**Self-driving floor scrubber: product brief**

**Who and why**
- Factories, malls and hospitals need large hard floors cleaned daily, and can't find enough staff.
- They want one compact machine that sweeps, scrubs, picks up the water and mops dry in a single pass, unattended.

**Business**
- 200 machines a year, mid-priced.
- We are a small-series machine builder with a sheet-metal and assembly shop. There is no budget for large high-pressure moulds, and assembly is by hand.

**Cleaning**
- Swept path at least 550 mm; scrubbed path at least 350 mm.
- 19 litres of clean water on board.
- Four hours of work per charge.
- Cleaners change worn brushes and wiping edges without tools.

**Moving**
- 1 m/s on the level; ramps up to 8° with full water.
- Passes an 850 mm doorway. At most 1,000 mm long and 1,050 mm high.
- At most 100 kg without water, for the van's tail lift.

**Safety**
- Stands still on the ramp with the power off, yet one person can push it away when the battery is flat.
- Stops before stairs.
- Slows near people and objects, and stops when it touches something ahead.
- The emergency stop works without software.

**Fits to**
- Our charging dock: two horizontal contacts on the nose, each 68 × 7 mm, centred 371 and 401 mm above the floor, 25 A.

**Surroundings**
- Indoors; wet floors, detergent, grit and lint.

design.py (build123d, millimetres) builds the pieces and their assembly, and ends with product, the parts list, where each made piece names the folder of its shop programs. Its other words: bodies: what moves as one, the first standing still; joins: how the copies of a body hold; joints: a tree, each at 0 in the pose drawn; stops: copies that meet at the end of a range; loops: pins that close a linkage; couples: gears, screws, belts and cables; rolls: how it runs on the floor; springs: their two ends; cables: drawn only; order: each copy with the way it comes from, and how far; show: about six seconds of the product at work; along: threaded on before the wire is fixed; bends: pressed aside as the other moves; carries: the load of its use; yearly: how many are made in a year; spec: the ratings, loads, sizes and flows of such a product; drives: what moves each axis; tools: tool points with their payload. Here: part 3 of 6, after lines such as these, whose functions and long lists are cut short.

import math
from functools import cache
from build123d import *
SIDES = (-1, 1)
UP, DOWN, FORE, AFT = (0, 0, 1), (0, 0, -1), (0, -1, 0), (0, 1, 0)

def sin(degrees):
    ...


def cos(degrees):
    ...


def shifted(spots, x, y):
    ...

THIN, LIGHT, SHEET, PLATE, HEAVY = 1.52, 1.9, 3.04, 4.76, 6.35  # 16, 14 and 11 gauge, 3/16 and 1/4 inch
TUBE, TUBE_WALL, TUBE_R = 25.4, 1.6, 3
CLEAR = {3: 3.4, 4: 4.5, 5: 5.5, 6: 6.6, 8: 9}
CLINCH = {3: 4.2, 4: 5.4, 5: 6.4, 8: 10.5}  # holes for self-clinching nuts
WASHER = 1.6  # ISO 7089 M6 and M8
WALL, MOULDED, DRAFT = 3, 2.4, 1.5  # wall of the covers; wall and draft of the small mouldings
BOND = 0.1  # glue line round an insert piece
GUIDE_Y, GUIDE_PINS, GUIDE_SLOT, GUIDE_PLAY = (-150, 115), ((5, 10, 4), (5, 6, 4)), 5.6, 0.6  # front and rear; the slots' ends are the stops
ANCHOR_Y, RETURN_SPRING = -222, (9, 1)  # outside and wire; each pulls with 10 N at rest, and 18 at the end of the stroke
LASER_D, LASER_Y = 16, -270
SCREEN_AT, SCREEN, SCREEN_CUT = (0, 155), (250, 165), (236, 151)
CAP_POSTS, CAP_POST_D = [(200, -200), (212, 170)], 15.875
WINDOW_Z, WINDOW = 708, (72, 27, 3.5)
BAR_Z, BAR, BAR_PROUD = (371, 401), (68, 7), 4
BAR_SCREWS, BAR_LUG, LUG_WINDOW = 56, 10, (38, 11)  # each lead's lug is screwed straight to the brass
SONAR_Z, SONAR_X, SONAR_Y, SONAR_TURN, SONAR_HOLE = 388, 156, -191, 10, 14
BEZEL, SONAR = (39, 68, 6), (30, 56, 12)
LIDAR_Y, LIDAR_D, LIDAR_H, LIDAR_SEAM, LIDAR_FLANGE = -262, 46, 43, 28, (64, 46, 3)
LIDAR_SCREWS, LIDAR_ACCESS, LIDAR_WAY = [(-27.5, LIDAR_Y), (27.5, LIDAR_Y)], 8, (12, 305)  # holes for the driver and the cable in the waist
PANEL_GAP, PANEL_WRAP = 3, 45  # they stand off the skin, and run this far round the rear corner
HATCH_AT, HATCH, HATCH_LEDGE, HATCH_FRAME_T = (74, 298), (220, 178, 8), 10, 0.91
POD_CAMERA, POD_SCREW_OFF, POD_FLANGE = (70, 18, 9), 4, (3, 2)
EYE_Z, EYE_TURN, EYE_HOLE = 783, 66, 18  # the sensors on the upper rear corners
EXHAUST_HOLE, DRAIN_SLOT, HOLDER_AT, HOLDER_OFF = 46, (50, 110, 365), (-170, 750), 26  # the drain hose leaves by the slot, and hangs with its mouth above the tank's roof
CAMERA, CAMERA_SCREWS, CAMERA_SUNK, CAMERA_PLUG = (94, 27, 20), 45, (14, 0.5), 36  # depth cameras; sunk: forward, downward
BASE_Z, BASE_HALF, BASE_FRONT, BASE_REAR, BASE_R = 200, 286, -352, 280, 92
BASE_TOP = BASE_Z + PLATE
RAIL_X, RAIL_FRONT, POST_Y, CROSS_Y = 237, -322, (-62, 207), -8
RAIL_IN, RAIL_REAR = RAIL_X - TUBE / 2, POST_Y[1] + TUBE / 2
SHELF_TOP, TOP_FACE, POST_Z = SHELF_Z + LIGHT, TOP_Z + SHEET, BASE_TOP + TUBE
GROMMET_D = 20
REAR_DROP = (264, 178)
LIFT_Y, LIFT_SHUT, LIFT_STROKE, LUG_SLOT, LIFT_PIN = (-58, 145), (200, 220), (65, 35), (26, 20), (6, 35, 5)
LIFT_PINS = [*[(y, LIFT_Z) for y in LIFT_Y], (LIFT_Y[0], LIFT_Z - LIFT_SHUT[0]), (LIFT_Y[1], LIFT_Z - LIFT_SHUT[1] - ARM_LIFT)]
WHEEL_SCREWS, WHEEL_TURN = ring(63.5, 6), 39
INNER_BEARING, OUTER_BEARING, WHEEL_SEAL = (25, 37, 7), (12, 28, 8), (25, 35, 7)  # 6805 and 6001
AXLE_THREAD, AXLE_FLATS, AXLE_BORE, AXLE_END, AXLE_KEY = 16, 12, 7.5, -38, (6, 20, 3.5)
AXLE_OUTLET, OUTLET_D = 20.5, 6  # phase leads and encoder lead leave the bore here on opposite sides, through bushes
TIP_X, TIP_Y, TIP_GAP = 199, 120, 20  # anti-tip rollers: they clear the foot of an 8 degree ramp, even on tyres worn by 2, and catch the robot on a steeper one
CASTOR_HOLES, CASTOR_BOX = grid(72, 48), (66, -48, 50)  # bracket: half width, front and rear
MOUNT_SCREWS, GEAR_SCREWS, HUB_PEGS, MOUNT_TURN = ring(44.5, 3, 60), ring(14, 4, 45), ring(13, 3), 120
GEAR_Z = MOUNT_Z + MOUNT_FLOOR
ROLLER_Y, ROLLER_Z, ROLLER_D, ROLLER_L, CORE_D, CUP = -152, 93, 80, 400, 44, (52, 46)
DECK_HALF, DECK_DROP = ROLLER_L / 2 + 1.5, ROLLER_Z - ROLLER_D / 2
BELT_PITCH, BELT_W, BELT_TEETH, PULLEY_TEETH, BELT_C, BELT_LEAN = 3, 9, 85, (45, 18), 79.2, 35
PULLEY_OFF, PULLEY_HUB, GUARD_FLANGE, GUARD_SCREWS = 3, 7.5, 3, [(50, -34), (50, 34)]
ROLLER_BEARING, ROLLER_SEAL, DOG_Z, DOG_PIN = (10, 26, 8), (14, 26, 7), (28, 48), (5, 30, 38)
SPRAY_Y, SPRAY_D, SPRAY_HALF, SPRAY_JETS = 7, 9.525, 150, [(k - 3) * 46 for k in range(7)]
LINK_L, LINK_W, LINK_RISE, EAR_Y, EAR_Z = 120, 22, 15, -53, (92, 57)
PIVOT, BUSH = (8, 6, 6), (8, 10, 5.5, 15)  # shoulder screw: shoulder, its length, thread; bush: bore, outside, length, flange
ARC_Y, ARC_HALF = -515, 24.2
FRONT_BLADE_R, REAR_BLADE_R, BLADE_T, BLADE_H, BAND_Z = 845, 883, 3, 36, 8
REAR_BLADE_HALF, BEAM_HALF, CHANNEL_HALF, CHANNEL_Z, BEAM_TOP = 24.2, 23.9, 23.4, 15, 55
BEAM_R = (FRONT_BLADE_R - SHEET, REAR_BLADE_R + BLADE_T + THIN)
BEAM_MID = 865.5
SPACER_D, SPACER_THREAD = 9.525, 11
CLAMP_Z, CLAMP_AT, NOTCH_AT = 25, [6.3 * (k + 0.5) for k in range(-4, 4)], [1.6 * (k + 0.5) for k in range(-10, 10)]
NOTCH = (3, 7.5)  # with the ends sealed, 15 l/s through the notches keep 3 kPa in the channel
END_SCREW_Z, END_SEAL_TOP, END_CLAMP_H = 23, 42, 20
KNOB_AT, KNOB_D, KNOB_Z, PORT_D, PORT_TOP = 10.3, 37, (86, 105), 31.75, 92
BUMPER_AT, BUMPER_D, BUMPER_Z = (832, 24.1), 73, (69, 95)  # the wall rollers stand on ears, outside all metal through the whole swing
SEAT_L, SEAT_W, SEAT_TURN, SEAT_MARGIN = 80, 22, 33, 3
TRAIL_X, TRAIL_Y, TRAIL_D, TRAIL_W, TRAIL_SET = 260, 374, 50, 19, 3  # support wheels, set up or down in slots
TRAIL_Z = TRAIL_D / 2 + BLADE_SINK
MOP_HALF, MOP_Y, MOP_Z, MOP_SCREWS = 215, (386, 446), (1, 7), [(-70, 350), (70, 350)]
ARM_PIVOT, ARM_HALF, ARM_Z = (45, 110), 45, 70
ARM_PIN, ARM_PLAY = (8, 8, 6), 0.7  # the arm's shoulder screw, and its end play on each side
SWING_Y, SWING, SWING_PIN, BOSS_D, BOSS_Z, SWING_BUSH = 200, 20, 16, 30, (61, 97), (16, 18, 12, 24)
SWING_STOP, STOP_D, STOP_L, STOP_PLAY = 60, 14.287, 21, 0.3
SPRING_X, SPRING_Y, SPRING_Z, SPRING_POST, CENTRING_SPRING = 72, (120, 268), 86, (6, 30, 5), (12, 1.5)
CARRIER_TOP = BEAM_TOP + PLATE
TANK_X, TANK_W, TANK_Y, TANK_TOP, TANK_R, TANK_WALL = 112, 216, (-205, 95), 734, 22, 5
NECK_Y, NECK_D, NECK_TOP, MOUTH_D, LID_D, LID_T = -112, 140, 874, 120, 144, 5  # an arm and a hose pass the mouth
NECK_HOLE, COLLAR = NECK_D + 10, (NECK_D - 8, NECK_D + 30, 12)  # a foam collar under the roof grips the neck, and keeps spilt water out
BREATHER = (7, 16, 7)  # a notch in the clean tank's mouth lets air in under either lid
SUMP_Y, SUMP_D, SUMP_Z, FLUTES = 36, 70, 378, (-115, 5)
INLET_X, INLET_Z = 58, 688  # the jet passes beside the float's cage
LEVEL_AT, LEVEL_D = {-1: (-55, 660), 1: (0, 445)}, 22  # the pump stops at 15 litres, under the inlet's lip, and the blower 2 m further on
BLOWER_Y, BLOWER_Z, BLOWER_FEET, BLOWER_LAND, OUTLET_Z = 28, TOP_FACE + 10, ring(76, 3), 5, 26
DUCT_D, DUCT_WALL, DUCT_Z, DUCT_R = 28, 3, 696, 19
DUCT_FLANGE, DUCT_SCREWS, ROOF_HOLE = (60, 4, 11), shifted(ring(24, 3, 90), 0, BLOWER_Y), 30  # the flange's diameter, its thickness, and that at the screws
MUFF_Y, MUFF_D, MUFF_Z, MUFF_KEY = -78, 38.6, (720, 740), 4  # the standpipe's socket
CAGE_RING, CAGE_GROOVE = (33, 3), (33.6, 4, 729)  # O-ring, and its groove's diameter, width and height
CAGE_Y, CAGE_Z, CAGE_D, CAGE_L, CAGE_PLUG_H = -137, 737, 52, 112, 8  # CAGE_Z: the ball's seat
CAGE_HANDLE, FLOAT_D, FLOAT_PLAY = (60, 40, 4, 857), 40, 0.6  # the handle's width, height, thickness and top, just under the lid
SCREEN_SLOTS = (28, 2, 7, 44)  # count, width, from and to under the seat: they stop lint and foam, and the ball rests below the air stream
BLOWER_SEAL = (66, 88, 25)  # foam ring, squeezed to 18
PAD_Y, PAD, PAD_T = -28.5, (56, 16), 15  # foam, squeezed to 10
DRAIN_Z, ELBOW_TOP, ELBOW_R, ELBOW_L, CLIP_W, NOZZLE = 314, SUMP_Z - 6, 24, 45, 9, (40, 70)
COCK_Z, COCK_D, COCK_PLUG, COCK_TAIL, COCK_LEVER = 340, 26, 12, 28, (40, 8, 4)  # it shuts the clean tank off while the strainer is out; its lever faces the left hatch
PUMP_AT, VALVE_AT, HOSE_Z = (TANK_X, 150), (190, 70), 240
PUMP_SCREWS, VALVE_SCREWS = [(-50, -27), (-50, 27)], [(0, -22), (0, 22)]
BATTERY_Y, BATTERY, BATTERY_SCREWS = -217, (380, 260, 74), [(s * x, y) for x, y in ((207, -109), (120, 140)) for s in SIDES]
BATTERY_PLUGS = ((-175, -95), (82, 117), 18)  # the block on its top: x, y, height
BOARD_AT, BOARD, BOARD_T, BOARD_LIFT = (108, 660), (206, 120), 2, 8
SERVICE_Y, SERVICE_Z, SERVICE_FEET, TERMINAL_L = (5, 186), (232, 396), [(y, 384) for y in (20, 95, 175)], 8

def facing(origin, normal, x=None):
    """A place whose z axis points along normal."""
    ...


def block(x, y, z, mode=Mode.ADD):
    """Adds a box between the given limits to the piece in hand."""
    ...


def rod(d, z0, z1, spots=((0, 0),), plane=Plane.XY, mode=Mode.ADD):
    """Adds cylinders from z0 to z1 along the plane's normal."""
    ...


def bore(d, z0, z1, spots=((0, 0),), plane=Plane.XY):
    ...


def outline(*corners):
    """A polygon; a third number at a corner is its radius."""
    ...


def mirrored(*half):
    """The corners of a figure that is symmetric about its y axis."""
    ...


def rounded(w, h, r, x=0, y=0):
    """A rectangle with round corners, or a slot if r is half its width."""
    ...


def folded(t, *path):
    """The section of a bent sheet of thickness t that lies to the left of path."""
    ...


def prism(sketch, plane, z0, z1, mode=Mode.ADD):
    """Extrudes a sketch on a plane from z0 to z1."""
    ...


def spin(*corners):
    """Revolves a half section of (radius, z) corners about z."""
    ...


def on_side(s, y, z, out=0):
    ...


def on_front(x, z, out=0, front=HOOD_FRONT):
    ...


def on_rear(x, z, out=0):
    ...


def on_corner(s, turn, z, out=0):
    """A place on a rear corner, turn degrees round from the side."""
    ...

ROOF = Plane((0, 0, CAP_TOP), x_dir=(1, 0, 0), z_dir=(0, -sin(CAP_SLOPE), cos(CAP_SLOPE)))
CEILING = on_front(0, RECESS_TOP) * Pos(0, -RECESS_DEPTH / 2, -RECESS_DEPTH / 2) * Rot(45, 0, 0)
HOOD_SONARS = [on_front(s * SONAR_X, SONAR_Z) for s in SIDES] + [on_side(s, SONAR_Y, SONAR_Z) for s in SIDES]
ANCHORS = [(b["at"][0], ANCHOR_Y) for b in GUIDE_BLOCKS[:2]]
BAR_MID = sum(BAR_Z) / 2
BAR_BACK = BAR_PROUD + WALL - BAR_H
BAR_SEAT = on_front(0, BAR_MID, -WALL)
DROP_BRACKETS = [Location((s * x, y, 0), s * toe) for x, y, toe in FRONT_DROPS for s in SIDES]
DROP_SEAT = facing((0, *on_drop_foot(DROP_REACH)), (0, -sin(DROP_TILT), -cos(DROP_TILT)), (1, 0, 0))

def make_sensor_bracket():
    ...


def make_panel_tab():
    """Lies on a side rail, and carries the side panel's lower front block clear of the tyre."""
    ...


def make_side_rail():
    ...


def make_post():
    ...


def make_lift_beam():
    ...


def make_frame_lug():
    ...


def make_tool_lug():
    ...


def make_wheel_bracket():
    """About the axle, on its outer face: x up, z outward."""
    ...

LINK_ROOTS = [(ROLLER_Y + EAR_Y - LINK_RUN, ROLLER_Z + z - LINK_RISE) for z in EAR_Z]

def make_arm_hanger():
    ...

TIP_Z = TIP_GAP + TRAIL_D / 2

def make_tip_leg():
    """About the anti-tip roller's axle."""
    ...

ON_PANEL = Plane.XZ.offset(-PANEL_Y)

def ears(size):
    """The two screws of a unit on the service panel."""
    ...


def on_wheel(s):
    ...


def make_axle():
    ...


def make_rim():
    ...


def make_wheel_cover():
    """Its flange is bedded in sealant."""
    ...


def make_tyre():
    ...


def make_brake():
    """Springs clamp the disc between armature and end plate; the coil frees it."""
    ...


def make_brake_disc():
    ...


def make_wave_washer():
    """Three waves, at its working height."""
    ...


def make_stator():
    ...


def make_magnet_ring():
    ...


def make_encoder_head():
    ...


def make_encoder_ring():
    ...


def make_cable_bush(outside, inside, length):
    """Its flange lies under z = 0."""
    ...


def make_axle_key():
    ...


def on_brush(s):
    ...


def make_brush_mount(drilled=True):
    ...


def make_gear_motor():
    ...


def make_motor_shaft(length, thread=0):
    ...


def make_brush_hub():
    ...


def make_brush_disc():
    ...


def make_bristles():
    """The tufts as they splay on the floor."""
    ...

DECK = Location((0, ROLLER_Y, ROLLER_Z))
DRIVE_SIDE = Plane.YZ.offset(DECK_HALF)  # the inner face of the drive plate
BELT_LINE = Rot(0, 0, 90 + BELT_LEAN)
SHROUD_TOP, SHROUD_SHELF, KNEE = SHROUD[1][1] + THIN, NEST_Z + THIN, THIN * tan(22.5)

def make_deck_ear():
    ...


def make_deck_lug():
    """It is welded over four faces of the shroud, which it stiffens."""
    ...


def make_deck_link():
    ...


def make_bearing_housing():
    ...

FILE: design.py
def make_actuator_rod(shut):
    with BuildPart() as ram:
        rod(20, 65 - shut, 10)
        chamfer(ram.edges().group_by(Axis.Z)[-1], 2)
        bore(LIFT_PIN[0] + 0.1, -10, 10, plane=Plane.YZ)
    return ram.part


# ======================================================================== squeegee; its arcs are drawn about their centre

ARC = Location((0, ARC_Y, 0))
BEAM_UNDER = BEAM_TOP - PLATE
FRONT_WALL_R, REAR_WALL_R = FRONT_BLADE_R + BLADE_T, REAR_BLADE_R - SHEET


def on_arc(radius, turn):
    return radius * sin(turn), radius * cos(turn)


def radial(turn, z=CLAMP_Z):
    return Plane((0, 0, z), x_dir=(cos(turn), -sin(turn), 0), z_dir=(sin(turn), cos(turn), 0))


def arc_strip(radius, t, z0, z1, half, mode=Mode.ADD):
    """Adds a curved strip, half degrees to each side."""
    section = Plane.XZ.rotated((0, 0, 90 - half)).location * outline((radius, z0), (radius + t, z0), (radius + t, z1), (radius, z1))
    revolve(section, Axis.Z, 2 * half, mode=mode)


def clamp_holes(d):
    for turn in CLAMP_AT:
        bore(d, BEAM_R[0] - 2, BEAM_R[1] + 2, plane=radial(turn))


SEATS = [Location((*on_arc(BUMPER_AT[0], s * BUMPER_AT[1]), 0), 90 + s * (90 - SEAT_TURN)) for s in SIDES]  # on the rollers' axes; x runs inboard


def make_beam_top():
    ear = SEAT_W + 2 * SEAT_MARGIN
    with BuildPart() as top:
        arc_strip(BEAM_R[0], BEAM_R[1] - BEAM_R[0], BEAM_UNDER, BEAM_TOP, BEAM_HALF)
        fillet(top.edges().filter_by(Axis.Z).sort_by(Axis.Y)[-2:], 6)
        for place in SEATS:
            prism(place * rounded(SEAT_L + ear, ear, ear, SEAT_L / 2), Plane.XY, BEAM_UNDER, BEAM_TOP)
        bore(PORT_D + 0.3, BEAM_UNDER, BEAM_TOP, [(0, BEAM_MID)])
        bore(CLINCH[8], BEAM_UNDER, BEAM_TOP, [on_arc(BEAM_MID, s * KNOB_AT) for s in SIDES])
        bore(8.4, BEAM_UNDER, BEAM_TOP, [tuple(place.position)[:2] for place in SEATS])
        bore(CLINCH[5], BEAM_UNDER, BEAM_TOP, shifted(MOP_SCREWS, 0, -ARC_Y))
    return top.part


def make_front_wall():
    with BuildPart() as wall:
        arc_strip(FRONT_WALL_R, SHEET, CHANNEL_Z, BEAM_UNDER, ARC_HALF)
        clamp_holes(CLEAR[4])
    return wall.part


def make_rear_wall():
    with BuildPart() as wall:
        arc_strip(REAR_WALL_R, SHEET, CHANNEL_Z, BEAM_UNDER, CHANNEL_HALF)
        arc_strip(REAR_WALL_R, SHEET, BLADE_H - 4, BEAM_UNDER, BEAM_HALF)
        clamp_holes(CLEAR[4])
    return wall.part


CHANNEL_W = REAR_WALL_R - FRONT_WALL_R - SHEET
END_W = CHANNEL_W - 0.1
END_SCREW = (END_W / 2, END_SCREW_Z - CHANNEL_Z)


def make_end_plug():
    """Its tongue backs the end seal, and leaves room for the front blade to fold."""
    high = BEAM_UNDER - CHANNEL_Z
    with BuildPart() as plug:
        extrude(outline((0, 0), (10, -8, 2), (END_W, -8, 2), (END_W, high), (0, high)), amount=SHEET / 2, both=True)
        bore(CLEAR[4], -SHEET, SHEET, [END_SCREW])
    return plug.part


def make_end_seal():
    """Shuts the channel's end from blade to blade, down to the floor."""
    front, rear, top = -SHEET, END_W + SHEET, END_SEAL_TOP - CHANNEL_Z
    with BuildPart() as seal:
        extrude(outline((front, -CHANNEL_Z), (rear, -CHANNEL_Z), (rear, 0), (END_W, 0), (END_W, top), (0, top), (0, 0), (front, 0)), amount=BLADE_T / 2, both=True)
        bore(CLEAR[4], -BLADE_T, BLADE_T, [END_SCREW])
    return seal.part


def make_end_clamp():
    with BuildPart() as clamp:
        extrude(rounded(END_W - 0.6, END_CLAMP_H, 2, *END_SCREW), amount=SHEET / 2, both=True)
        bore(4, -SHEET, SHEET, [END_SCREW])
    return clamp.part


def make_sleeve(outside, wall, length):
    return make_ring(outside - 2 * wall, outside, length)


SPACER_L = CHANNEL_W - 0.04

def make_spacer():
    """Keeps the channel's walls apart, and takes a blade screw in each end."""
    with BuildPart() as spacer:
        add(make_ring(3.3, SPACER_D, SPACER_L))
        bore(4, 0, SPACER_THREAD)
        bore(4, SPACER_L - SPACER_THREAD, SPACER_L)
    return spacer.part


def make_front_blade():
    with BuildPart() as blade:
        arc_strip(FRONT_BLADE_R, BLADE_T, 0, BLADE_H, ARC_HALF)
        clamp_holes(CLEAR[4])
        for turn in NOTCH_AT:  # they let the water into the channel
            prism(rounded(NOTCH[0], 2 * NOTCH[1], NOTCH[0]), radial(turn, 0), BEAM_R[0], BEAM_R[1], Mode.SUBTRACT)
    return blade.part


def make_rear_blade():
    with BuildPart() as blade:
        arc_strip(REAR_BLADE_R, BLADE_T, 0, BLADE_H, REAR_BLADE_HALF)
        clamp_holes(CLEAR[4])
    return blade.part


BAND_SCREWS = [radial(turn).offset(BEAM_R[0] - 0.04).location * Rot(180, 0, 0) for turn in CLAMP_AT]  # the flat heads bear on the hollow face by their rims


def make_front_band():
    with BuildPart() as band:
        arc_strip(BEAM_R[0], SHEET, BAND_Z, BLADE_H + 1, ARC_HALF)
        clamp_holes(CLEAR[4])
    return band.part


def make_rear_band():
    with BuildPart() as band:
        arc_strip(BEAM_R[1] - THIN, THIN, CHANNEL_Z + 1, BLADE_H, CHANNEL_HALF)
        clamp_holes(CLEAR[4])
    return band.part


def make_hose_port():
    with BuildPart() as port:
        rod(PORT_D, 0, PORT_TOP - BEAM_UNDER)
        bore(PORT_D - 3, 0, PORT_TOP - BEAM_UNDER)
    return port.part


def make_bumper_seat():
    """The bright plate under a wall roller, turned up behind it as a guard."""
    with BuildPart() as seat:
        prism(folded(SHEET, (-SEAT_W / 2, 0), (SEAT_L, 0), (SEAT_L, 30)), Plane.XZ, -SEAT_W / 2, SEAT_W / 2)
        bore(8.4, 0, SHEET)
    return seat.part


BUMPER_FOOT = BEAM_TOP + SHEET
BUMPER_PROFILE = [(6.5, BUMPER_FOOT), (9, BUMPER_FOOT), (9, BUMPER_Z[0]), (BUMPER_D / 2, BUMPER_Z[0], 11), (BUMPER_D / 2, BUMPER_Z[1] - 0.6, 11), (6.5, BUMPER_Z[1] - 0.6)]
TRAIL_PROFILE = [(4.1, 0), (9, 0), (9, 1.5), (TRAIL_D / 2, 1.5, 4), (TRAIL_D / 2, TRAIL_W, 4), (4.1, TRAIL_W)]


def make_wall_roller():
    with BuildPart() as roller:
        spin(*BUMPER_PROFILE)
    return roller.part


def make_support_wheel():
    with BuildPart() as wheel:
        spin(*TRAIL_PROFILE)
    return wheel.part


def make_wheel_lug():
    """About the support wheel's axle; its arm lies on the beam."""
    rise = BEAM_TOP - TRAIL_Z
    with BuildPart() as lug:
        extrude(outline((-12, -14, 8), (12, -14, 8), (12, rise + 20, 20), (-72, rise + 12, 4), (-72, rise), (-26, rise, 5)), amount=HEAVY / 2, both=True)
        extrude(rounded(CLEAR[6], CLEAR[6] + 2 * TRAIL_SET, CLEAR[6]), amount=HEAVY, both=True, mode=Mode.SUBTRACT)
    return lug.part


def make_star_knob():
    low, high = (z - CARRIER_TOP for z in KNOB_Z)
    with BuildPart() as knob:
        with BuildSketch(Plane.XY.offset(low)) as star:
            Circle(KNOB_D / 2)
            with PolarLocations(KNOB_D / 2 + 2, 6):
                Circle(6, mode=Mode.SUBTRACT)
            fillet(star.vertices(), 1.5)
        extrude(amount=high - low)
    return knob.part


def make_knob_stud():
    low = KNOB_Z[0] - CARRIER_TOP
    with BuildPart() as stud:
        spin((0, -16), (4, -16), (4, 0), (9, 0), (9, 4), (4, 4), (4, low - 9), (7, low - 9), (7, low), (0, low))
    return stud.part


def make_carrier():
    """About the swing pin; the beam breaks away rearward out of its two open notches."""
    x, y = on_arc(BEAM_MID, KNOB_AT)
    y += ARC_Y - SWING_Y
    with BuildPart() as carrier:
        extrude(outline(*mirrored((24, -24, 20), (50, 42, 30), (x + 20, y - 28, 10), (x + 20, y + 16, 5), (x - 20, y + 16, 5), (x - 50, y - 22, 20), (40, SWING_STOP + 22, 30))), amount=PLATE)
        for s in SIDES:
            extrude(rounded(8.6, 48.6, 8.6, s * x, y + 20), amount=PLATE, mode=Mode.SUBTRACT)
        bore(12.2, 0, PLATE)
        bore(STOP_D + 0.2, 0, PLATE, [(0, SWING_STOP)])
        bore(SPRING_POST[2], 0, PLATE, [(s * SPRING_X, SPRING_Y[1] - SWING_Y) for s in SIDES])
    return carrier.part


CLIP_Z = BOSS_Z[1] + 1
PIN_R = SWING_PIN / 2 - 0.03
PIN_PROFILE = [(0, BEAM_TOP), (5.5, BEAM_TOP), (6, BEAM_TOP + 0.5), (6, CARRIER_TOP), (PIN_R, CARRIER_TOP), (PIN_R, CLIP_Z + 4), (PIN_R - 1, CLIP_Z + 5), (0, CLIP_Z + 5)]
CLIP_GROOVE = (12, 1.5)
BOSS_PROFILE = [(SWING_BUSH[1] / 2 + 0.5, BOSS_Z[0]), (BOSS_D / 2 - 0.5, BOSS_Z[0]), (BOSS_D / 2, BOSS_Z[0] + 0.5), (BOSS_D / 2, ARM_Z + SHEET), (BOSS_D / 2 + 2, ARM_Z + SHEET), (BOSS_D / 2 + 2, BOSS_Z[1] - 1),
                (BOSS_D / 2 + 1, BOSS_Z[1]), (SWING_BUSH[1] / 2 + 0.5, BOSS_Z[1]), (SWING_BUSH[1] / 2, BOSS_Z[1] - 0.5), (SWING_BUSH[1] / 2, BOSS_Z[0] + 0.5)]


def make_swing_pin():
    with BuildPart() as pin:
        spin(*PIN_PROFILE)
        add(Pos(0, 0, CLIP_Z) * make_ring(CLIP_GROOVE[0], SWING_PIN + 1, CLIP_GROOVE[1]), mode=Mode.SUBTRACT)
    return pin.part


def make_swing_stop():
    return make_pin(STOP_D, STOP_L)


def make_swing_boss():
    with BuildPart() as boss:
        spin(*BOSS_PROFILE)
    return boss.part


def make_lift_arm():
    y, z = ARM_PIVOT
    front, cheek_end, end = y - 14, SWING_Y + 12, SWING_Y + SWING_STOP + 17
    swing = SWING - math.degrees(STOP_PLAY / SWING_STOP)
    with BuildPart() as arm:
        prism(folded(SHEET, (-ARM_HALF, z + 14), (-ARM_HALF, ARM_Z), (ARM_HALF, ARM_Z), (ARM_HALF, z + 14)), Plane.XZ, -cheek_end, -front)
        prism(outline((front, ARM_Z - 1), (cheek_end, ARM_Z - 1), (cheek_end, SPRING_Z + 14, 6), (LIFT_Y[1] + 18, z + 14, 30), (front, z + 14, 12)), Plane.YZ, -ARM_HALF, ARM_HALF, Mode.INTERSECT)
        prism(outline(*mirrored((36, cheek_end), (36, end, 14))), Plane.XY, ARM_Z, ARM_Z + SHEET)
        bore(BUSH[1], -ARM_HALF, ARM_HALF, [ARM_PIVOT], Plane.YZ)
        bore(SPRING_POST[2], -ARM_HALF, ARM_HALF, [(SPRING_Y[0], SPRING_Z + 6)], Plane.YZ)
        bore(14, -ARM_HALF, ARM_HALF, [LIFT_PINS[3]], Plane.YZ)  # the actuator's pin goes in through these
        bore(BOSS_D + 0.3, ARM_Z, ARM_Z + SHEET, [(0, SWING_Y)])
        with BuildSketch(Plane.XY.offset(ARM_Z)):  # the ends of this slot stop the swing
            SlotArc(CenterArc((0, SWING_Y), SWING_STOP, 90 - swing, 2 * swing, mode=Mode.PRIVATE), STOP_D + 2 * STOP_PLAY)
        extrude(amount=SHEET, mode=Mode.SUBTRACT)
    return arm.part


SPRING_ENDS = [((s * SPRING_X, SPRING_Y[0], SPRING_Z + 6), (s * SPRING_X, SPRING_Y[1], CARRIER_TOP + SPRING_POST[1] - 1)) for s in SIDES]
EYE_DROP = GUIDE_PINS[0][1] - 0.8  # a return spring's eyes lie on the heads of its pins
RETURN_ENDS = [((x, y, BASE_Z - EYE_DROP), (x, GUIDE_Y[0], BASE_TOP - EYE_DROP)) for x, y in ANCHORS]


def tension_spring(ends, outside, wire, pin, planes):  # the coils are drawn as a rod
    """From pin to pin along z, with an eye in each of the two planes."""
    r, length = outside / 2, math.dist(*ends)
    play = r - wire - pin / 2
    neck = play + r - wire / 2
    with BuildPart() as spring:
        spin((0, neck), (0.7 * wire, neck), (r, neck + r), (r, length - neck - r), (0.7 * wire, length - neck), (0, length - neck))
        for z, plane in zip((play, length - play), planes):
            with Locations(Pos(0, 0, z) * plane.location):
                Torus(r - wire / 2, wire / 2)
    return spring.part


def make_centring_spring():
    return tension_spring(SPRING_ENDS[0], *CENTRING_SPRING, SPRING_POST[0], (Plane.YZ, Plane.XZ))


def make_return_spring():
    return tension_spring(RETURN_ENDS[0], *RETURN_SPRING, GUIDE_PINS[0][0], (Plane.XZ, Plane.XZ))


def make_mop_holder():
    front, rear = MOP_Y
    tip = MOP_SCREWS[0][1] - 9
    with BuildPart() as holder:
        prism(folded(THIN, (tip, BEAM_TOP), (front, BEAM_TOP), (front, MOP_Z[1]), (rear, MOP_Z[1])), Plane.YZ, -MOP_HALF, MOP_HALF)
        prism(outline(*mirrored((MOP_HALF, tip), (MOP_HALF, rear, 12))), Plane.XY, 0, 2 * BEAM_TOP, Mode.INTERSECT)
        for s in SIDES:
            block((s * 90, s * MOP_HALF), (tip, rear), (BEAM_TOP - 16, BEAM_TOP + 2), Mode.SUBTRACT)
        prism(rounded(90, 60, 10, 0, tip), Plane.XY, BEAM_TOP, BEAM_TOP + THIN, Mode.SUBTRACT)
        bore(CLEAR[5], BEAM_TOP, BEAM_TOP + THIN, MOP_SCREWS)
    return holder.part


def make_mop_pad():
    with BuildPart() as pad:
        extrude(rounded(2 * MOP_HALF, MOP_Y[1] - MOP_Y[0] - 4, 4), amount=MOP_Z[1] - MOP_Z[0])
    return pad.part


# ======================================================================== tanks and plumbing

@cache
def tank_body(inset):
    front, rear = TANK_Y
    half = TANK_W / 2
    with BuildPart() as tank:
        block((inset - half, half - inset), (front + inset, rear - inset), (SHELF_TOP + inset, TANK_TOP - inset))
        fillet(tank.edges(), TANK_R - inset)
        with Locations(*[(s * (half + 34), y, (SHELF_TOP + TANK_TOP) / 2) for s in SIDES for y in FLUTES]):  # flutes stiffen the sides against the vacuum
            add(flute(inset), mode=Mode.SUBTRACT)
        with Locations((0, NECK_Y, 0)):
            add(round_end(NECK_D - 2 * inset, TANK_TOP - 20, NECK_TOP - inset, 7 - inset))
        with Locations((0, SUMP_Y, 0)):
            add(round_end(SUMP_D - 2 * inset, SHELF_TOP + 20, SUMP_Z + inset, 8 - inset))
        if inset:
            levels = (SHELF_TOP + inset, TANK_TOP - inset)
            fillet([face.inner_wires()[0].edge() for face in tank.faces().filter_by(Plane.XY) if round(face.center().Z, 2) in levels], inset - 0.5)
    return tank.part


def flute(inset):
    with BuildPart() as tool:
        spin((0, -145 - inset), (40 + inset, -145 - inset, 36 + inset), (40 + inset, 145 + inset, 36 + inset), (0, 145 + inset))
    return tool.part


def round_end(d, z0, z1, radius):
    with BuildPart() as stub:
        spin((0, z0), (d / 2, z0), (d / 2, z1, radius), (0, z1))
    return stub.part


TANK_BACK = Plane((0, TANK_Y[1], 0), x_dir=(1, 0, 0), z_dir=(0, -1, 0))  # (x, z), pointing into the tank
SPIGOTS = {-1: (32, 26, 44, 34), 1: (10, 5, 24, 20)}  # hose size, bore, flange, length: dirty side and clean side


def breather():
    return rounded(*BREATHER[:2], BREATHER[0], 0, NECK_Y + MOUTH_D / 2)


def make_tank(s):
    """The recovery tank (-1) and the clean water tank (1) come from one mould."""
    with BuildPart() as tank:
        add(tank_body(0))
        add(tank_body(TANK_WALL), mode=Mode.SUBTRACT)
        bore(MOUTH_D, NECK_TOP - 10, NECK_TOP, [(0, NECK_Y)])
        bore(SPIGOTS[s][0] + 0.2, SUMP_Z, SUMP_Z + 10, [(0, SUMP_Y)])
        bore(LEVEL_D, 0, 10, [LEVEL_AT[s]], TANK_BACK)
        if s < 0:
            bore(SPIGOTS[s][0] + 0.2, 0, 10, [(INLET_X, INLET_Z)], TANK_BACK)
            bore(ROOF_HOLE, TANK_TOP - 10, TANK_TOP, [(0, BLOWER_Y)])
            bore(CLEAR[4], TANK_TOP - 10, TANK_TOP, DUCT_SCREWS)
        else:
            prism(breather(), Plane.XY, NECK_TOP - BREATHER[2], NECK_TOP, Mode.SUBTRACT)
    return tank.part


def spigot_profile(s):
    hose, inside, flange, length = *(d / 2 for d in SPIGOTS[s][:3]), SPIGOTS[s][3]
    return [(inside, -TANK_WALL), (hose - 0.5, -TANK_WALL), (hose, 0.5 - TANK_WALL), (hose, 0), (flange, 0), (flange, 4), (hose, 4), (hose, length - 3), (hose - 1, length), (inside, length)]


SPIGOT_GROOVE = (0.6, 3.15, (8, 14))  # the hose bites into two grooves: depth, width, their places from the tip


def make_spigot(s):
    hose, inside, flange, length = SPIGOTS[s]
    depth, width, places = SPIGOT_GROOVE
    with BuildPart() as spigot:
        spin(*spigot_profile(s))
        for z in places:
            add(Pos(0, 0, length - z) * make_ring(hose - 2 * depth, flange, width), mode=Mode.SUBTRACT)
    return spigot.part


def make_hose_clip():
    with BuildPart() as clip:
        add(make_ring(37.4, 39, CLIP_W))
        block((-10, 10), (19, 28), (-1, CLIP_W + 1))
        rod(7, 10, 16, [(24, CLIP_W / 2)], Plane.YZ)
    return clip.part


def make_tank_lid():
    r = MOUTH_D / 2
    with BuildPart() as lid:
        spin((0, -14), (r - 1, -14), (r + 0.8, -11), (r + 0.8, 0), (LID_D / 2, 0), (LID_D / 2, LID_T, 2), (r - 2, LID_T), (r - 5, -11), (0, -11))
        block((2 - r, r - 2), (-5, 5), (-11, LID_T))  # the grip lies in the lid's cup
    return lid.part


def make_drain_elbow():
    """The drain hose's moulded end; it turns aft under the recovery tank's spigot."""
    with BuildPart() as elbow:
        with BuildLine(Plane.YZ) as path:
            FilletPolyline((0, ELBOW_TOP), (0, DRAIN_Z), (ELBOW_L, DRAIN_Z), radius=ELBOW_R)
        with BuildSketch(Plane.XY.offset(ELBOW_TOP)):
            Circle(19)
            Circle(15.7, mode=Mode.SUBTRACT)
        sweep(path=path.line)
    return elbow.part


def make_drain_nozzle():
    """The drain hose's free end; its collar rests on the holder."""
    r, length = NOZZLE[0] / 2, NOZZLE[1]
    with BuildPart() as nozzle:
        spin((16, 12 - length), (r - 1, 12 - length), (r, 14 - length), (r, 0), (r + 3, 0), (r + 3, 12, 2), (16, 12))
    return nozzle.part


def make_drain_cap():
    with BuildPart() as cap:
        spin((0, -14), (15, -14), (16.5, -11), (16.5, 0), (NOZZLE[0] / 2 + 3, 0), (NOZZLE[0] / 2 + 3, 6, 2), (0, 6))
    return cap.part


HOLDER_W = 16


def make_hose_holder():
    """Its foot stands on z = 0, and the hose runs along y."""
    with BuildPart() as holder:
        rod(NOZZLE[0] + 6, -HOLDER_W / 2, HOLDER_W / 2, [(0, HOLDER_OFF)], Plane.XZ)
        block((-10, 10), (-HOLDER_W / 2, HOLDER_W / 2), (0, HOLDER_OFF))
        bore(NOZZLE[0], -HOLDER_W, HOLDER_W, [(0, HOLDER_OFF)], Plane.XZ)
        block((-17, 17), (-HOLDER_W, HOLDER_W), (HOLDER_OFF, 2 * HOLDER_OFF), Mode.SUBTRACT)
        bore(4, 0, HOLDER_OFF)
    return holder.part


def make_neck_collar():
    return make_ring(*COLLAR)


def make_level_switch():
    with BuildPart() as switch:
        spin((0, 12), (6, 12), (6, 4), (14, 4), (14, 0), (8, 0), (8, -8), (5, -10), (5, -22), (8.5, -22), (8.5, -62, 3), (0, -62))
    return switch.part


def make_level_seal():
    with BuildPart() as seal:
        spin((8, 0), (LEVEL_D / 2 + 0.4, 0), (LEVEL_D / 2 + 0.4, -7), (LEVEL_D / 2 - 0.5, -8), (8, -8))
    return seal.part


def duct(path, d, mode=Mode.ADD):
    """Adds a round duct along a path that starts upright."""
    with BuildSketch(Plane.XY.offset(path.position_at(0).Z)) as section:
        with Locations((0, path.position_at(0).Y)):
            Circle(d / 2)
    sweep(section.sketch, path=path, mode=mode)


def make_standpipe():
    """Its flange is bedded in sealant under the tank's roof."""
    roof, (flange, t, boss), (floor, rim) = TANK_TOP - TANK_WALL, DUCT_FLANGE, MUFF_Z
    with BuildLine(Plane.YZ) as path:
        FilletPolyline((BLOWER_Y, roof), (BLOWER_Y, DUCT_Z), (MUFF_Y, DUCT_Z), (MUFF_Y, floor), radius=DUCT_R)
    with BuildPart() as muff:
        r, outer = MUFF_D / 2, MUFF_D / 2 + DUCT_WALL
        spin((0, floor - 4), (outer - 4, floor - 4), (outer, floor), (outer, rim), (r + 1, rim), (r, rim - 3), (r, floor), (0, floor))
        block((-MUFF_KEY / 2 - 0.2, MUFF_KEY / 2 + 0.2), (-MUFF_D, 0), (rim - MUFF_KEY - 0.5, rim), Mode.SUBTRACT)
    with BuildPart() as pipe:
        duct(path.wire(), DUCT_D + 2 * DUCT_WALL)
        add(Pos(0, MUFF_Y) * muff.part)
        rod(flange, roof - t, roof, [(0, BLOWER_Y)])
        rod(10, roof - boss, roof, DUCT_SCREWS)
        duct(path.wire(), DUCT_D, Mode.SUBTRACT)
        bore(5, roof - boss + 2, roof, DUCT_SCREWS)  # for M4 heat-set inserts
    return pipe.part


def make_float_cage():
    """About the ball's seat. The ball runs on four ribs, with room round it for dirt, and comes out below when the plug is pulled."""
    r, inner, floor = CAGE_D / 2, CAGE_D / 2 - DUCT_WALL, CAGE_PLUG_H - CAGE_L
    count, width, top, bottom = SCREEN_SLOTS
    span, (tip, rim), (groove, groove_w, groove_z) = MUFF_Y - CAGE_Y, (z - CAGE_Z for z in MUFF_Z), CAGE_GROOVE
    wide, high, t, grip = *CAGE_HANDLE[:3], CAGE_HANDLE[3] - CAGE_Z
    knee = rim + 9
    with BuildLine(Plane.YZ) as path:
        Line((0, 0), (0, knee))
        ThreePointArc((0, knee), (span / 2, knee + span / 2), (span, knee))
        Line((span, knee), (span, tip + 1))
    with BuildPart() as spigot:
        fit, collar = MUFF_D / 2 - 0.2, MUFF_D / 2 + DUCT_WALL
        spin((0, tip + 1), (fit - 1, tip + 1), (fit, tip + 3), (fit, rim), (collar, rim), (collar, rim + 3), (collar - 4, rim + 7), (0, rim + 7))
        block((-MUFF_KEY / 2, MUFF_KEY / 2), (0.5 - collar, 1 - fit), (rim - MUFF_KEY, rim))  # the key keeps the cage under the mouth
    with BuildPart() as cage:
        duct(path.wire(), DUCT_D + 2 * DUCT_WALL)
        spin((inner + 0.5, -CAGE_L), (r, -CAGE_L), (r, 2), (r - 7, 6), (0, 6), (0, 0), (inner, 0), (inner, 1 - CAGE_L))
        add(Pos(0, span) * spigot.part)
        add(Pos(0, span, groove_z - CAGE_Z - groove_w / 2) * make_ring(groove, MUFF_D, groove_w), mode=Mode.SUBTRACT)
        prism(rounded(16, grip - high - knee - span / 2 + 4, 1, span / 2, (grip - high + knee + span / 2) / 2 + 2), Plane.YZ, -t / 2, t / 2)
        prism(rounded(wide, high, 14, span / 2, grip - high / 2), Plane.YZ, -t / 2, t / 2)
        prism(rounded(wide - 14, high - 14, 7, span / 2, grip - high / 2), Plane.YZ, -t, t, Mode.SUBTRACT)
        with BuildSketch(Plane.XY.offset(floor + 1)):
            with PolarLocations(FLOAT_D / 2 + FLOAT_PLAY, 4, 40):
                Rectangle(3, 1.5, align=(Align.MIN, Align.CENTER))
        extrude(amount=-floor - 1)
        duct(path.wire(), DUCT_D, Mode.SUBTRACT)
        with BuildSketch(Plane.XY.offset(-top)):
            with PolarLocations(r - DUCT_WALL / 2, count, 54, 252):  # shut toward the inlet's jet
                Rectangle(DUCT_WALL + 1, width)
        extrude(amount=top - bottom, mode=Mode.SUBTRACT)
        for plane in (Plane.XZ, Plane.YZ):  # weep holes let the water in
            bore(3, -CAGE_D, CAGE_D, [(0, floor + 2)], plane)
    return cage.part


def make_cage_plug():
    """Its closed end points up; the ball rests on it."""
    r = CAGE_D / 2 - DUCT_WALL + 0.2
    with BuildPart() as plug:
        spin((0, CAGE_PLUG_H), (r - 1, CAGE_PLUG_H), (r, CAGE_PLUG_H - 2), (r, 0), (r + 5, 0), (r + 5, -1.5), (r - 1.5, -1.5), (r - 1.5, CAGE_PLUG_H - 1.5), (0, CAGE_PLUG_H - 1.5))
    return plug.part


def make_cage_ring():
    cord = CAGE_RING[1]
    with BuildPart() as o_ring:
        Torus((CAGE_GROOVE[0] + cord) / 2, cord / 2)
    return o_ring.part


FLOAT_Z = CAGE_Z - CAGE_L + CAGE_PLUG_H + FLOAT_D / 2
FLOAT_RISE = CAGE_Z - math.sqrt(FLOAT_D ** 2 - DUCT_D ** 2) / 2 - FLOAT_Z


def make_float_ball():
    with BuildPart() as ball:
        Sphere(FLOAT_D / 2)
    return ball.part


def make_blower_seal():
    return make_ring(*BLOWER_SEAL)


def make_tank_pad():
    with BuildPart() as pad:
        extrude(rounded(*PAD, 4), amount=PAD_T)
    return pad.part


def make_blower():
    with BuildPart() as blower:
        spin((16, -BLOWER_LAND), (46, -BLOWER_LAND), (46, 0), (65, 0), (65, 50, 10), (48, 50), (48, 98, 6), (0, 98), (0, 20), (16, 20))
        with BuildSketch():
            with PolarLocations(BLOWER_FEET[0][0] - 6, 3):
                SlotOverall(28, 16)
        extrude(amount=3)
        rod(36, -90, -50, [(0, OUTLET_Z)], Plane.XZ)
        bore(30, -90, 0, [(0, OUTLET_Z - 2)], Plane.XZ)
        bore(CLEAR[4], 0, 3, BLOWER_FEET)
        with BuildSketch(Plane.XY.offset(95)):
            with PolarLocations(30, 12):
                SlotOverall(16, 4)
        extrude(amount=3, mode=Mode.SUBTRACT)
        block((-10, 10), (-56, -44), (66, 80))
    return blower.part


def make_muffler():
    """Its tail takes the wet exhaust out through the rear cover."""
    with BuildPart() as muffler:
        spin((18, 0), (21, 0), (21, 16), (28, 24), (28, 130, 4), (19, 130), (19, 173), (15, 173), (15, 15), (18, 15))
    return muffler.part


def make_rubber_buffer():
    high = BLOWER_Z - TOP_FACE
    with BuildPart() as buffer:
        rod(15, 0, high)
        rod(4, -6, 0)
        bore(4, high - 6, high)
    return buffer.part


def make_pump():
    z = HOSE_Z - BASE_TOP
    with BuildPart() as pump:
        prism(rounded(44, 44, 8, 0, z), Plane.YZ, -16, 16)
        rod(38, -78, -16, [(0, z)], Plane.YZ)
        prism(rounded(30, 68, 6, PUMP_SCREWS[0][0]), Plane.XY, 0, 3)
        block((-62, -38), (-12, 12), (3, z - 12))
        rod(12, 22, 32, [(0, z)], Plane.XZ)
        rod(7, 16, 32, [(0, z)], Plane.YZ)
        bore(8, 0, 32, [(0, z)], Plane.XZ)
        bore(4, 0, 32, [(0, z)], Plane.YZ)
        bore(CLEAR[4], 0, 3, PUMP_SCREWS)
    return pump.part


def make_cock():
    """About its spindle, which lies along x; it is pushed up onto the clean tank's spigot."""
    (hose, inside), tip = SPIGOTS[1][:2], SUMP_Z - SPIGOTS[1][3] - COCK_Z
    peg = COCK_LEVER[1] / 2 + 1.5
    with BuildPart() as cock:
        spin((0, -COCK_TAIL), (hose / 2 - 0.5, -COCK_TAIL), (hose / 2, -16), (9, -16), (9, tip + 15), (hose / 2, tip + 15), (hose / 2 - 0.045, tip + 14), (hose / 2 - 0.045, tip), (0, tip))
        rod(COCK_D, -10, COCK_PLUG, plane=Plane.YZ)
        rod(3, COCK_PLUG, COCK_PLUG + COCK_LEVER[2], [(-peg, -9.5), (9.5, peg)], Plane.YZ)  # the lever's stops
        bore(inside, -COCK_TAIL, tip)
        bore(COCK_PLUG, -6, COCK_PLUG, plane=Plane.YZ)
    return cock.part


def make_cock_lever():  # the ball is drawn as a plug
    """Open, it points down along the hose."""
    length, width, t = COCK_LEVER
    with BuildPart() as lever:
        rod(COCK_PLUG - 0.04, -6, COCK_PLUG + t, plane=Plane.YZ)
        prism(rounded(width, length, width, 0, -length / 2), Plane.YZ, COCK_PLUG + 0.2, COCK_PLUG + t)
        bore(SPIGOTS[1][1], -COCK_PLUG, COCK_PLUG)
    return lever.part


def make_strainer():
    with BuildPart() as strainer:
        spin((2.5, -8), (4, -8), (4, 0), (14, 0), (14, 32, 4), (5, 32), (5, 44), (2.5, 44))
    return strainer.part


def make_water_valve():
    z = HOSE_Z - BASE_TOP
    with BuildPart() as valve:
        prism(rounded(24, 56, 5), Plane.XY, 0, 3)
        block((-12, 12), (-12, 12), (3, z + 10))
        prism(rounded(28, 28, 5), Plane.XY, z + 10, z + 42)
        rod(7, -17, 17, [(0, z)], Plane.XZ)
        bore(4, -17, 17, [(0, z)], Plane.XZ)
        bore(CLEAR[4], 0, 3, VALVE_SCREWS)
    return valve.part


# ======================================================================== bought electrics

def make_battery():
    (w, d, h), (across, along, high) = BATTERY, BATTERY_PLUGS
    with BuildPart() as battery:
        extrude(rounded(w, d, 6), amount=h)
        chamfer(battery.edges().group_by(Axis.Z)[-1], 3)
        for x, y in BATTERY_SCREWS:
            extrude(rounded(40, 20, 6, x - math.copysign(10, x), y) if abs(x) > w / 2 else rounded(20, 40, 6, x, y - 10), amount=3)
        bore(CLEAR[5], 0, 3, BATTERY_SCREWS)
        block(across, along, (h, h + high))  # plugs for load, charge and data
    return battery.part


def make_unit(size, screws, fins=0):
    """A boxed module on a flange, with cooling fins on its upper half and a row of sockets below them."""
    w, h, deep = size
    with BuildPart() as unit:
        extrude(rounded(2 * screws[-1][0] + 12, h, 4), amount=2)
        extrude(rounded(w, h, 3), amount=deep)
        bore(CLEAR[4], 0, 2, screws)
        if fins:
            with BuildSketch(Plane.XY.offset(deep)):
                with Locations((0, h / 4 + 2)):
                    with GridLocations((w - 10) / fins, 0, fins, 1):
                        Rectangle((w - 10) / fins / 2, h / 2)
            extrude(amount=-6, mode=Mode.SUBTRACT)
        prism(rounded(w - 8, 16, 2, 0, -h / 4 + 2), Plane.XY, deep, deep + 3)
    return unit.part


def make_service_unit(size):
    """A panel unit with its lever, fuses or socket in front, and its terminals behind."""
    w, h, deep = size
    with BuildPart() as unit:
        extrude(rounded(w + 26, h, 4), amount=2)
        extrude(rounded(w, h, 3), amount=deep)
        prism(rounded(w - 12, h - 12, 2), Plane.XY, deep - 2, deep, Mode.SUBTRACT)
        extrude(rounded(w - 8, 16, 2), amount=-TERMINAL_L)
        bore(CLEAR[4], 0, 2, ears(size))
    return unit.part


def make_lidar():
    """Its cap sits on the window with a small step."""
    (w, d, t), r = LIDAR_FLANGE, LIDAR_D / 2
    with BuildPart() as lidar:
        spin((0, 0), (r - 0.5, 0), (r - 1.2, LIDAR_SEAM), (r - 2, LIDAR_SEAM), (r - 2.5, LIDAR_H, 2), (0, LIDAR_H))
        extrude(rounded(w, d, d), amount=t)
        bore(CLEAR[3], 0, t, shifted(LIDAR_SCREWS, 0, -LIDAR_Y))
    return lidar.part


RING_LUG = (9.5, 1, 5.6, 7.5, 14)  # ring, sheet, barrel, and the barrel from and to


def make_ring_lug():
    eye, t, barrel, start, end = RING_LUG
    with BuildPart() as lug:
        rod(eye, 0, t)
        block((0, start + 0.5), (-2, 2), (0, t))
        rod(barrel, start, end, [(0, barrel / 2)], Plane.YZ)
        bore(barrel - 2 * t, start + 1, end, [(0, barrel / 2)], Plane.YZ)
        bore(4.3, 0, t)
    return lug.part


def lenses(*spots):
    for x, d in spots:
        bore(d, -1.2, 0, [(x, 0)])
        rod(d / 2, -1.2, -0.4, [(x, 0)])


def make_depth_camera():
    w, h, deep = CAMERA
    with BuildPart() as camera:
        extrude(rounded(w, h, h), amount=-deep)
        extrude(rounded(w - 8, h - 8, h), amount=-0.4, mode=Mode.SUBTRACT)
        lenses((-28, 10), (-14, 9), (0, 4), (13, 11), (28, 10))
        bore(3, -deep, 4 - deep, [(s * CAMERA_SCREWS / 2, 0) for s in SIDES])
    return camera.part


def make_side_camera():
    w, h, deep = POD_CAMERA
    with BuildPart() as camera:
        extrude(rounded(w, h, 2), amount=-deep)
        lenses((-22, 11), (0, 8), (22, 11))
    return camera.part


def make_sonar():
    w, h, proud = SONAR
    with BuildPart() as sonar:
        prism(rounded(w, h, w), Plane.XY, 1.5, proud)
        fillet(sonar.edges().group_by(Axis.Z)[-1], 1.5)
        bore(19, proud - 0.4, proud, [(0, -12), (0, 12)])
        rod(SONAR_HOLE - 2, -10, 1.5)
    return sonar.part


def make_round_sensor(panel):
    """A barb on its soft sleeve snaps behind the panel."""
    r = EYE_HOLE / 2
    with BuildPart() as sensor:
        spin((0, 17), (14, 17, 4), (14, 0), (r, 0), (r, -panel), (r + 0.6, -panel), (r - 0.5, -panel - 4), (r - 0.5, -14), (0, -14))
    return sensor.part


def make_laser():
    with BuildPart() as laser:
        rod(LASER_D, -40, 0)
        bore(8, -2, 0)
    return laser.part


def make_screen():
    with BuildPart() as screen:
        extrude(rounded(*SCREEN, 9), amount=3)
        chamfer(screen.edges().group_by(Axis.Z)[-1], 1.5)
        prism(rounded(222, 130, 1), Plane.XY, 2.6, 3, Mode.SUBTRACT)
        extrude(rounded(SCREEN_CUT[0] - 1, SCREEN_CUT[1] - 1, 5), amount=-14)
    return screen.part


def make_switch_body(key=False):
    with BuildPart() as body:
        spin((0, 11), (13, 11), (14.75, 9), (14.75, 0), (11, 0), (11, -14), (0, -14))
        prism(rounded(16, 12, 1), Plane.XY, -44, -14)
        if key:
            prism(rounded(18, 18, 6, 0, 18), Plane.XZ, -1.2, 1.2)
    return body.part


def make_stop_head():
    with BuildPart() as head:
        spin((0, 11), (10, 11), (10, 20), (20, 22), (20, 36, 7), (0, 38))
    return head.part


# ======================================================================== standard parts

def make_ring(inside, outside, width):
    with BuildPart() as piece:
        rod(outside, 0, width)
        bore(inside, 0, width)
    return piece.part


def make_bearing_ring(size, outer):  # the balls are drawn as a ridge on the inner ring
    inside, outside, width = size
    race, gap = inside + 0.37 * (outside - inside), 0.2 * outer
    with BuildPart() as piece:
        rod(outside if outer else race, 0, width)
        bore(race + gap if outer else inside, 0, width)
        add(Pos(0, 0, width / 3 - gap / 2) * make_ring(race - 1, race + 1 + gap, width / 3 + gap), mode=Mode.SUBTRACT if outer else Mode.ADD)
    return piece.part


def make_bush(size):
    """Flanged: the flange lies under z = 0."""
    inside, outside, length, flange = size
    with BuildPart() as bush:
        rod(outside, 0, length - 1)
        rod(flange, -1, 0)
        bore(inside + 0.06, -1, length)
    return bush.part


def make_grommet():
    r = GROMMET_D / 2
    with BuildPart() as grommet:
        spin((r - 2, -1.5), (r + 0.5, -1.5), (r + 0.5, 0), (r, 0), (r, PLATE), (r + 3, PLATE), (r + 3, PLATE + 2, 1), (r - 2, PLATE + 2))
    return grommet.part


def hex_socket(across, top, depth):
    with BuildSketch(Plane.XY.offset(top)) as socket:
        RegularPolygon(across / 2, 6, major_radius=False)
    extrude(socket.sketch, amount=-depth, mode=Mode.SUBTRACT)


def make_button_screw(d, length):  # ISO 7380
    head, high, key = {3: (5.7, 1.65, 2), 4: (7.6, 2.2, 2.5), 5: (9.5, 2.75, 3), 6: (10.5, 3.3, 4), 8: (14, 4.4, 5)}[d]
    with BuildPart() as screw:
        spin((0, -length), (0.39 * d, -length), (d / 2, 0.12 * d - length), (d / 2, 0), (head / 2, 0), (head / 2, 0.15 * high), (0.42 * head, 0.6 * high), (0.24 * head, high), (0, high))
        hex_socket(key, high, 0.6 * high)
    return screw.part


def make_flanged_screw():  # ISO 7380-2 M4 x 10
    with BuildPart() as screw:
        add(make_button_screw(4, 10))
        add(make_ring(4, 9.4, 0.8))
    return screw.part


def make_sunk_screw(length):  # ISO 10642 M4
    with BuildPart() as screw:
        spin((0, -length), (1.6, -length), (2, 0.4 - length), (2, -2.48), (4.48, 0), (0, 0))
        hex_socket(2.5, 0, 1.8)
    return screw.part


def make_tapping_screw():  # 2.9 x 9.5
    with BuildPart() as screw:
        spin((0, -9.5), (0.3, -9.5), (1.45, -7.2), (1.45, 0), (2.75, 0), (2.75, 1.4), (1.8, 2.4), (0, 2.4))
    return screw.part


def make_set_screw(d, length):  # ISO 4026
    with BuildPart() as screw:
        rod(d, -length, 0)
        hex_socket(d / 2, 0, d / 2)
    return screw.part


SHOULDER_THREAD = {4: 8, 5: 9.5, 6: 8}


def make_shoulder_screw(d, length, thread):
    with BuildPart() as screw:
        spin((0, -SHOULDER_THREAD[thread]), (thread / 2, -SHOULDER_THREAD[thread]), (thread / 2, 0), (d / 2 - 0.02, 0), (d / 2 - 0.02, length), (0.82 * d, length), (0.82 * d, length + 0.7 * d), (0, length + 0.7 * d))
        hex_socket(d / 2, length + 0.7 * d, 0.4 * d)
    return screw.part


def make_thumb_screw(d, length):  # DIN 653
    head, high = {4: (16, 3.5), 5: (20, 4)}[d]
    with BuildPart() as screw:
        spin((0, -length), (0.39 * d, -length), (d / 2, 0.12 * d - length), (d / 2, 0), (head / 2, 0), (head / 2, high, 0.6), (0, high))
    return screw.part


def make_high_thumb_screw():  # DIN 464 M4 x 10
    with BuildPart() as screw:
        spin((0, -10), (1.56, -10), (2, -9.52), (2, 0), (4, 0), (4, 6), (8, 6), (8, 9.5, 0.6), (0, 9.5))
    return screw.part


def make_nut(d, across, high):
    with BuildPart() as nut:
        with BuildSketch():
            RegularPolygon(across / 2, 6, major_radius=False)
            Circle(d / 2, mode=Mode.SUBTRACT)
        extrude(amount=high)
    return nut.part

def make_lock_nut(d):  # ISO 7040
    across, high, total = {5: (8, 4.7, 6.2), 6: (10, 5.2, 7), 8: (13, 6.8, 9.2), 16: (24, 14.8, 19.6)}[d]
    with BuildPart() as nut:
        add(make_nut(d, across, high))
        spin((d / 2, high), (0.47 * across, high), (0.4 * across, total), (d / 2, total))
    return nut.part


def make_clinch_nut(d):
    """It stands on the sheet's far face."""
    body, high = {3: (6.3, 1.5), 4: (7.9, 2), 5: (8.7, 2), 8: (12.7, 5.5)}[d]
    with BuildPart() as nut:
        spin((d / 2, -0.9), (CLINCH[d] / 2, -0.9), (CLINCH[d] / 2, 0), (body / 2, 0), (body / 2, high), (d / 2, high))
    return nut.part


def make_standoff():
    with BuildPart() as standoff:
        add(make_nut(3, 5.5, BOARD_LIFT))
        rod(3, -6, 1)
    return standoff.part


def make_insert():  # M4 x 8
    with BuildPart() as insert:
        rod(5, -8, 0)
        bore(4, -8, 0)
    return insert.part


def make_tube_insert():  # ribs left off
    inside = TUBE - 2 * TUBE_WALL
    with BuildPart() as insert:
        extrude(rounded(inside, inside, TUBE_R - TUBE_WALL), amount=-18)
        bore(6, -18, 0)
    return insert.part


def make_pin(d, length):
    with BuildPart() as pin:
        rod(d, 0, length)
    return pin.part


def make_e_clip():  # DIN 6799 12
    with BuildPart() as clip:
        add(make_ring(CLIP_GROOVE[0], 23, 1.3))
        block((-5.2, 5.2), (0, 12), (0, 1.3), Mode.SUBTRACT)
    return clip.part


# ======================================================================== places of the copies

RIGHT, LEFT = (-1, 0, 0), (1, 0, 0)
FLIP = Rot(180, 0, 0)
TURNED = [on_wheel(s) * Rot(0, 0, WHEEL_TURN) for s in SIDES]
MOUNTS = [on_brush(s) * Rot(0, 0, -s * MOUNT_TURN) for s in SIDES]  # the cable way faces outward and aft
GEAR_FACE = facing((0, 0, GEAR_Z), DOWN, RIGHT)
BELT_PLANE = DECK * DRIVE_SIDE.location * BELT_LINE
MOTOR_FACE = BELT_PLANE * Pos(BELT_C, 0)
PULLEYS = [DECK * facing((DECK_HALF + SHEET + PULLEY_OFF, 0, 0), LEFT, FORE), MOTOR_FACE * Pos(0, 0, SHEET + PULLEY_OFF)]
LINK_ENDS = [(ROLLER_Y + EAR_Y, ROLLER_Z + z) for z in EAR_Z]
LINK_PINS = [(s, *pin) for pins in (LINK_ROOTS, LINK_ENDS) for s in SIDES for pin in pins]
LINK_X = CASTOR_BOX[0] + 1.1  # a bush's flange and 0.1 of play lie between
PIN_X = LIFT_PIN[1] / 2
SPRAY_Z = SHROUD_TOP + SPRAY_D / 2
BARS = [BAR_SEAT * Location((0, z - BAR_MID, BAR_BACK), turn) for z, turn in zip(BAR_Z, (180, 0))]
BAR_LUGS = [place * Pos(-BAR_LUG, 0) * FLIP for place in BARS]
DROPS = [place * DROP_SEAT for place in DROP_BRACKETS] + [facing((s * REAR_DROP[0], REAR_DROP[1], BASE_Z), DOWN) for s in SIDES]
HOLDER = on_rear(*HOLDER_AT)
DRAIN_END = HOLDER * Pos(0, HOLDER_W / 2, HOLDER_OFF) * Rot(-90, 0, 0)
SONARS = HOOD_SONARS + [on_corner(s, SONAR_TURN, SONAR_Z, PANEL_GAP + WALL + BOND) for s in SIDES]
CAMERAS = [on_front(0, WINDOW_Z, -CAMERA_SUNK[0]), CEILING * Pos(0, 0, -CAMERA_SUNK[1])]
HATCHES = [on_side(s, *HATCH_AT, PANEL_GAP) for s in SIDES]
BUMPERS = [ARC * place for place in SEATS]
KNOBS = [ARC * Pos(*on_arc(BEAM_MID, s * KNOB_AT), CARRIER_TOP) for s in SIDES]
POST_TOPS = [(s * RAIL_X, y) for s in SIDES for y in POST_Y]
CAP_SPOTS = [(s * x, y) for x, y in CAP_POSTS for s in SIDES]
LEVELS = [facing((s * TANK_X + x, TANK_Y[1], z), AFT) for s, (x, z) in LEVEL_AT.items()]
BLOWER = Pos(-TANK_X, BLOWER_Y, BLOWER_Z)
PANEL, TOP = ON_PANEL.location, ROOF.location


def across(s, x, y, z):
    """A place on side s whose z axis points outward."""
    return facing((s * x, y, z), (s, 0, 0), (0, s, 0))


def on_service(y, z, out=0):
    return across(-1, RAIL_IN + SHEET + out, y, z)


def edgewise(x, y, z, way=AFT):
    """A place for a flat piece that stands along the robot, with its underside at x."""
    return facing((x, y, z), LEFT, way)


# The middle of the lug at each small wheel: two support wheels, then two anti-tip rollers
SMALL_AXLES = [across(s, *at) for at in ((TRAIL_X, TRAIL_Y, TRAIL_Z), (TIP_X, TIP_Y, TIP_Z)) for s in SIDES]
SLEEVE_AT = HEAVY / 2 + WASHER
INLET = facing((INLET_X - TANK_X, TANK_Y[1], INLET_Z), AFT)
CAGE, COCK = Pos(-TANK_X, CAGE_Y, CAGE_Z), Pos(TANK_X, SUMP_Y, COCK_Z)


def on_channel_end(s, inward=0):
    """The middle plane of an end plug, or so far inside it."""
    return ARC * Rot(0, 0, s * (CHANNEL_HALF - 0.15)) * edgewise(s * inward, FRONT_WALL_R + SHEET + 0.05, CHANNEL_Z)


END_SCREWS = [on_channel_end(s, -SHEET / 2) * Pos(*END_SCREW) * Rot(90 + 90 * s, 0, 0) for s in SIDES]


def spots(place, points, z=0, flip=False):
    return [place * Pos(x, y, z) * Rot(180 * flip, 0, 0) for x, y in points]


if __name__ == "__main__":
    HERE = Location()
    m3x6, m3x8, m3x10, m3x12, m4x6, m4x8, m4x10, m5x8, m6x10, m6x16, m6x40, m8x60 = (
        make_button_screw(*size) for size in ((3, 6), (3, 8), (3, 10), (3, 12), (4, 6), (4, 8), (4, 10), (5, 8), (6, 10), (6, 16), (6, 40), (8, 60)))
    flanged_screw, thumb_m4, thumb_m5, high_thumb, sunk_m4x12 = make_flanged_screw(), make_thumb_screw(4, 16), make_thumb_screw(5, 10), make_high_thumb_screw(), make_sunk_screw(12)
    clinch, lock_nut = {d: make_clinch_nut(d) for d in CLINCH}, {d: make_lock_nut(d) for d in (5, 6, 8, AXLE_THREAD)}
    washer = {6: make_ring(6.4, 12, WASHER), 8: make_ring(8.4, 16, WASHER)}
    side_rail, post, lift_beam, tube_insert = make_side_rail(), make_post(), make_lift_beam(), make_tube_insert()
    frame_lug, tool_lug, wheel_bracket, arm_hanger, tip_leg, grommet = make_frame_lug(), make_tool_lug(), make_wheel_bracket(), make_arm_hanger(), make_tip_leg(), make_grommet()
    axle, axle_key, stator, encoder_head = make_axle(), make_axle_key(), make_stator(), make_encoder_head()
    sensor_bracket, panel_tab, deck_lug, ring_lug = make_sensor_bracket(), make_panel_tab(), make_deck_lug(), make_ring_lug()
    outlet_bush, brake, brake_disc, wave_washer = make_cable_bush(OUTLET_D, 4.8, 10), make_brake(), make_brake_disc(), make_wave_washer()
    rim, wheel_cover, tyre, magnet_ring, encoder_ring = make_rim(), make_wheel_cover(), make_tyre(), make_magnet_ring(), make_encoder_ring()
    rim_rings, cover_rings, roller_rings = ([make_bearing_ring(size, outer) for outer in (False, True)] for size in (INNER_BEARING, OUTER_BEARING, ROLLER_BEARING))
    wheel_seal, roller_seal = make_ring(*WHEEL_SEAL), make_ring(*ROLLER_SEAL)
    brush_mount, gear_motor, gear_shaft, brush_hub = make_brush_mount(), make_gear_motor(), make_motor_shaft(20, 14), make_brush_hub()
    brush_disc, bristles, hub_screw, pulley_screw = make_brush_disc(), make_bristles(), make_set_screw(5, 12), make_set_screw(4, 6)
    deck_ear, deck_link, housing, dog_pin = make_deck_ear(), make_deck_link(), make_bearing_housing(), make_sleeve(DOG_PIN[0], 1, DOG_PIN[1])
    pivot, bush, swing_bush, lift_pin = make_shoulder_screw(*PIVOT), make_bush(BUSH), make_bush(SWING_BUSH), make_shoulder_screw(*LIFT_PIN)
    arm_pin = make_shoulder_screw(*ARM_PIN)
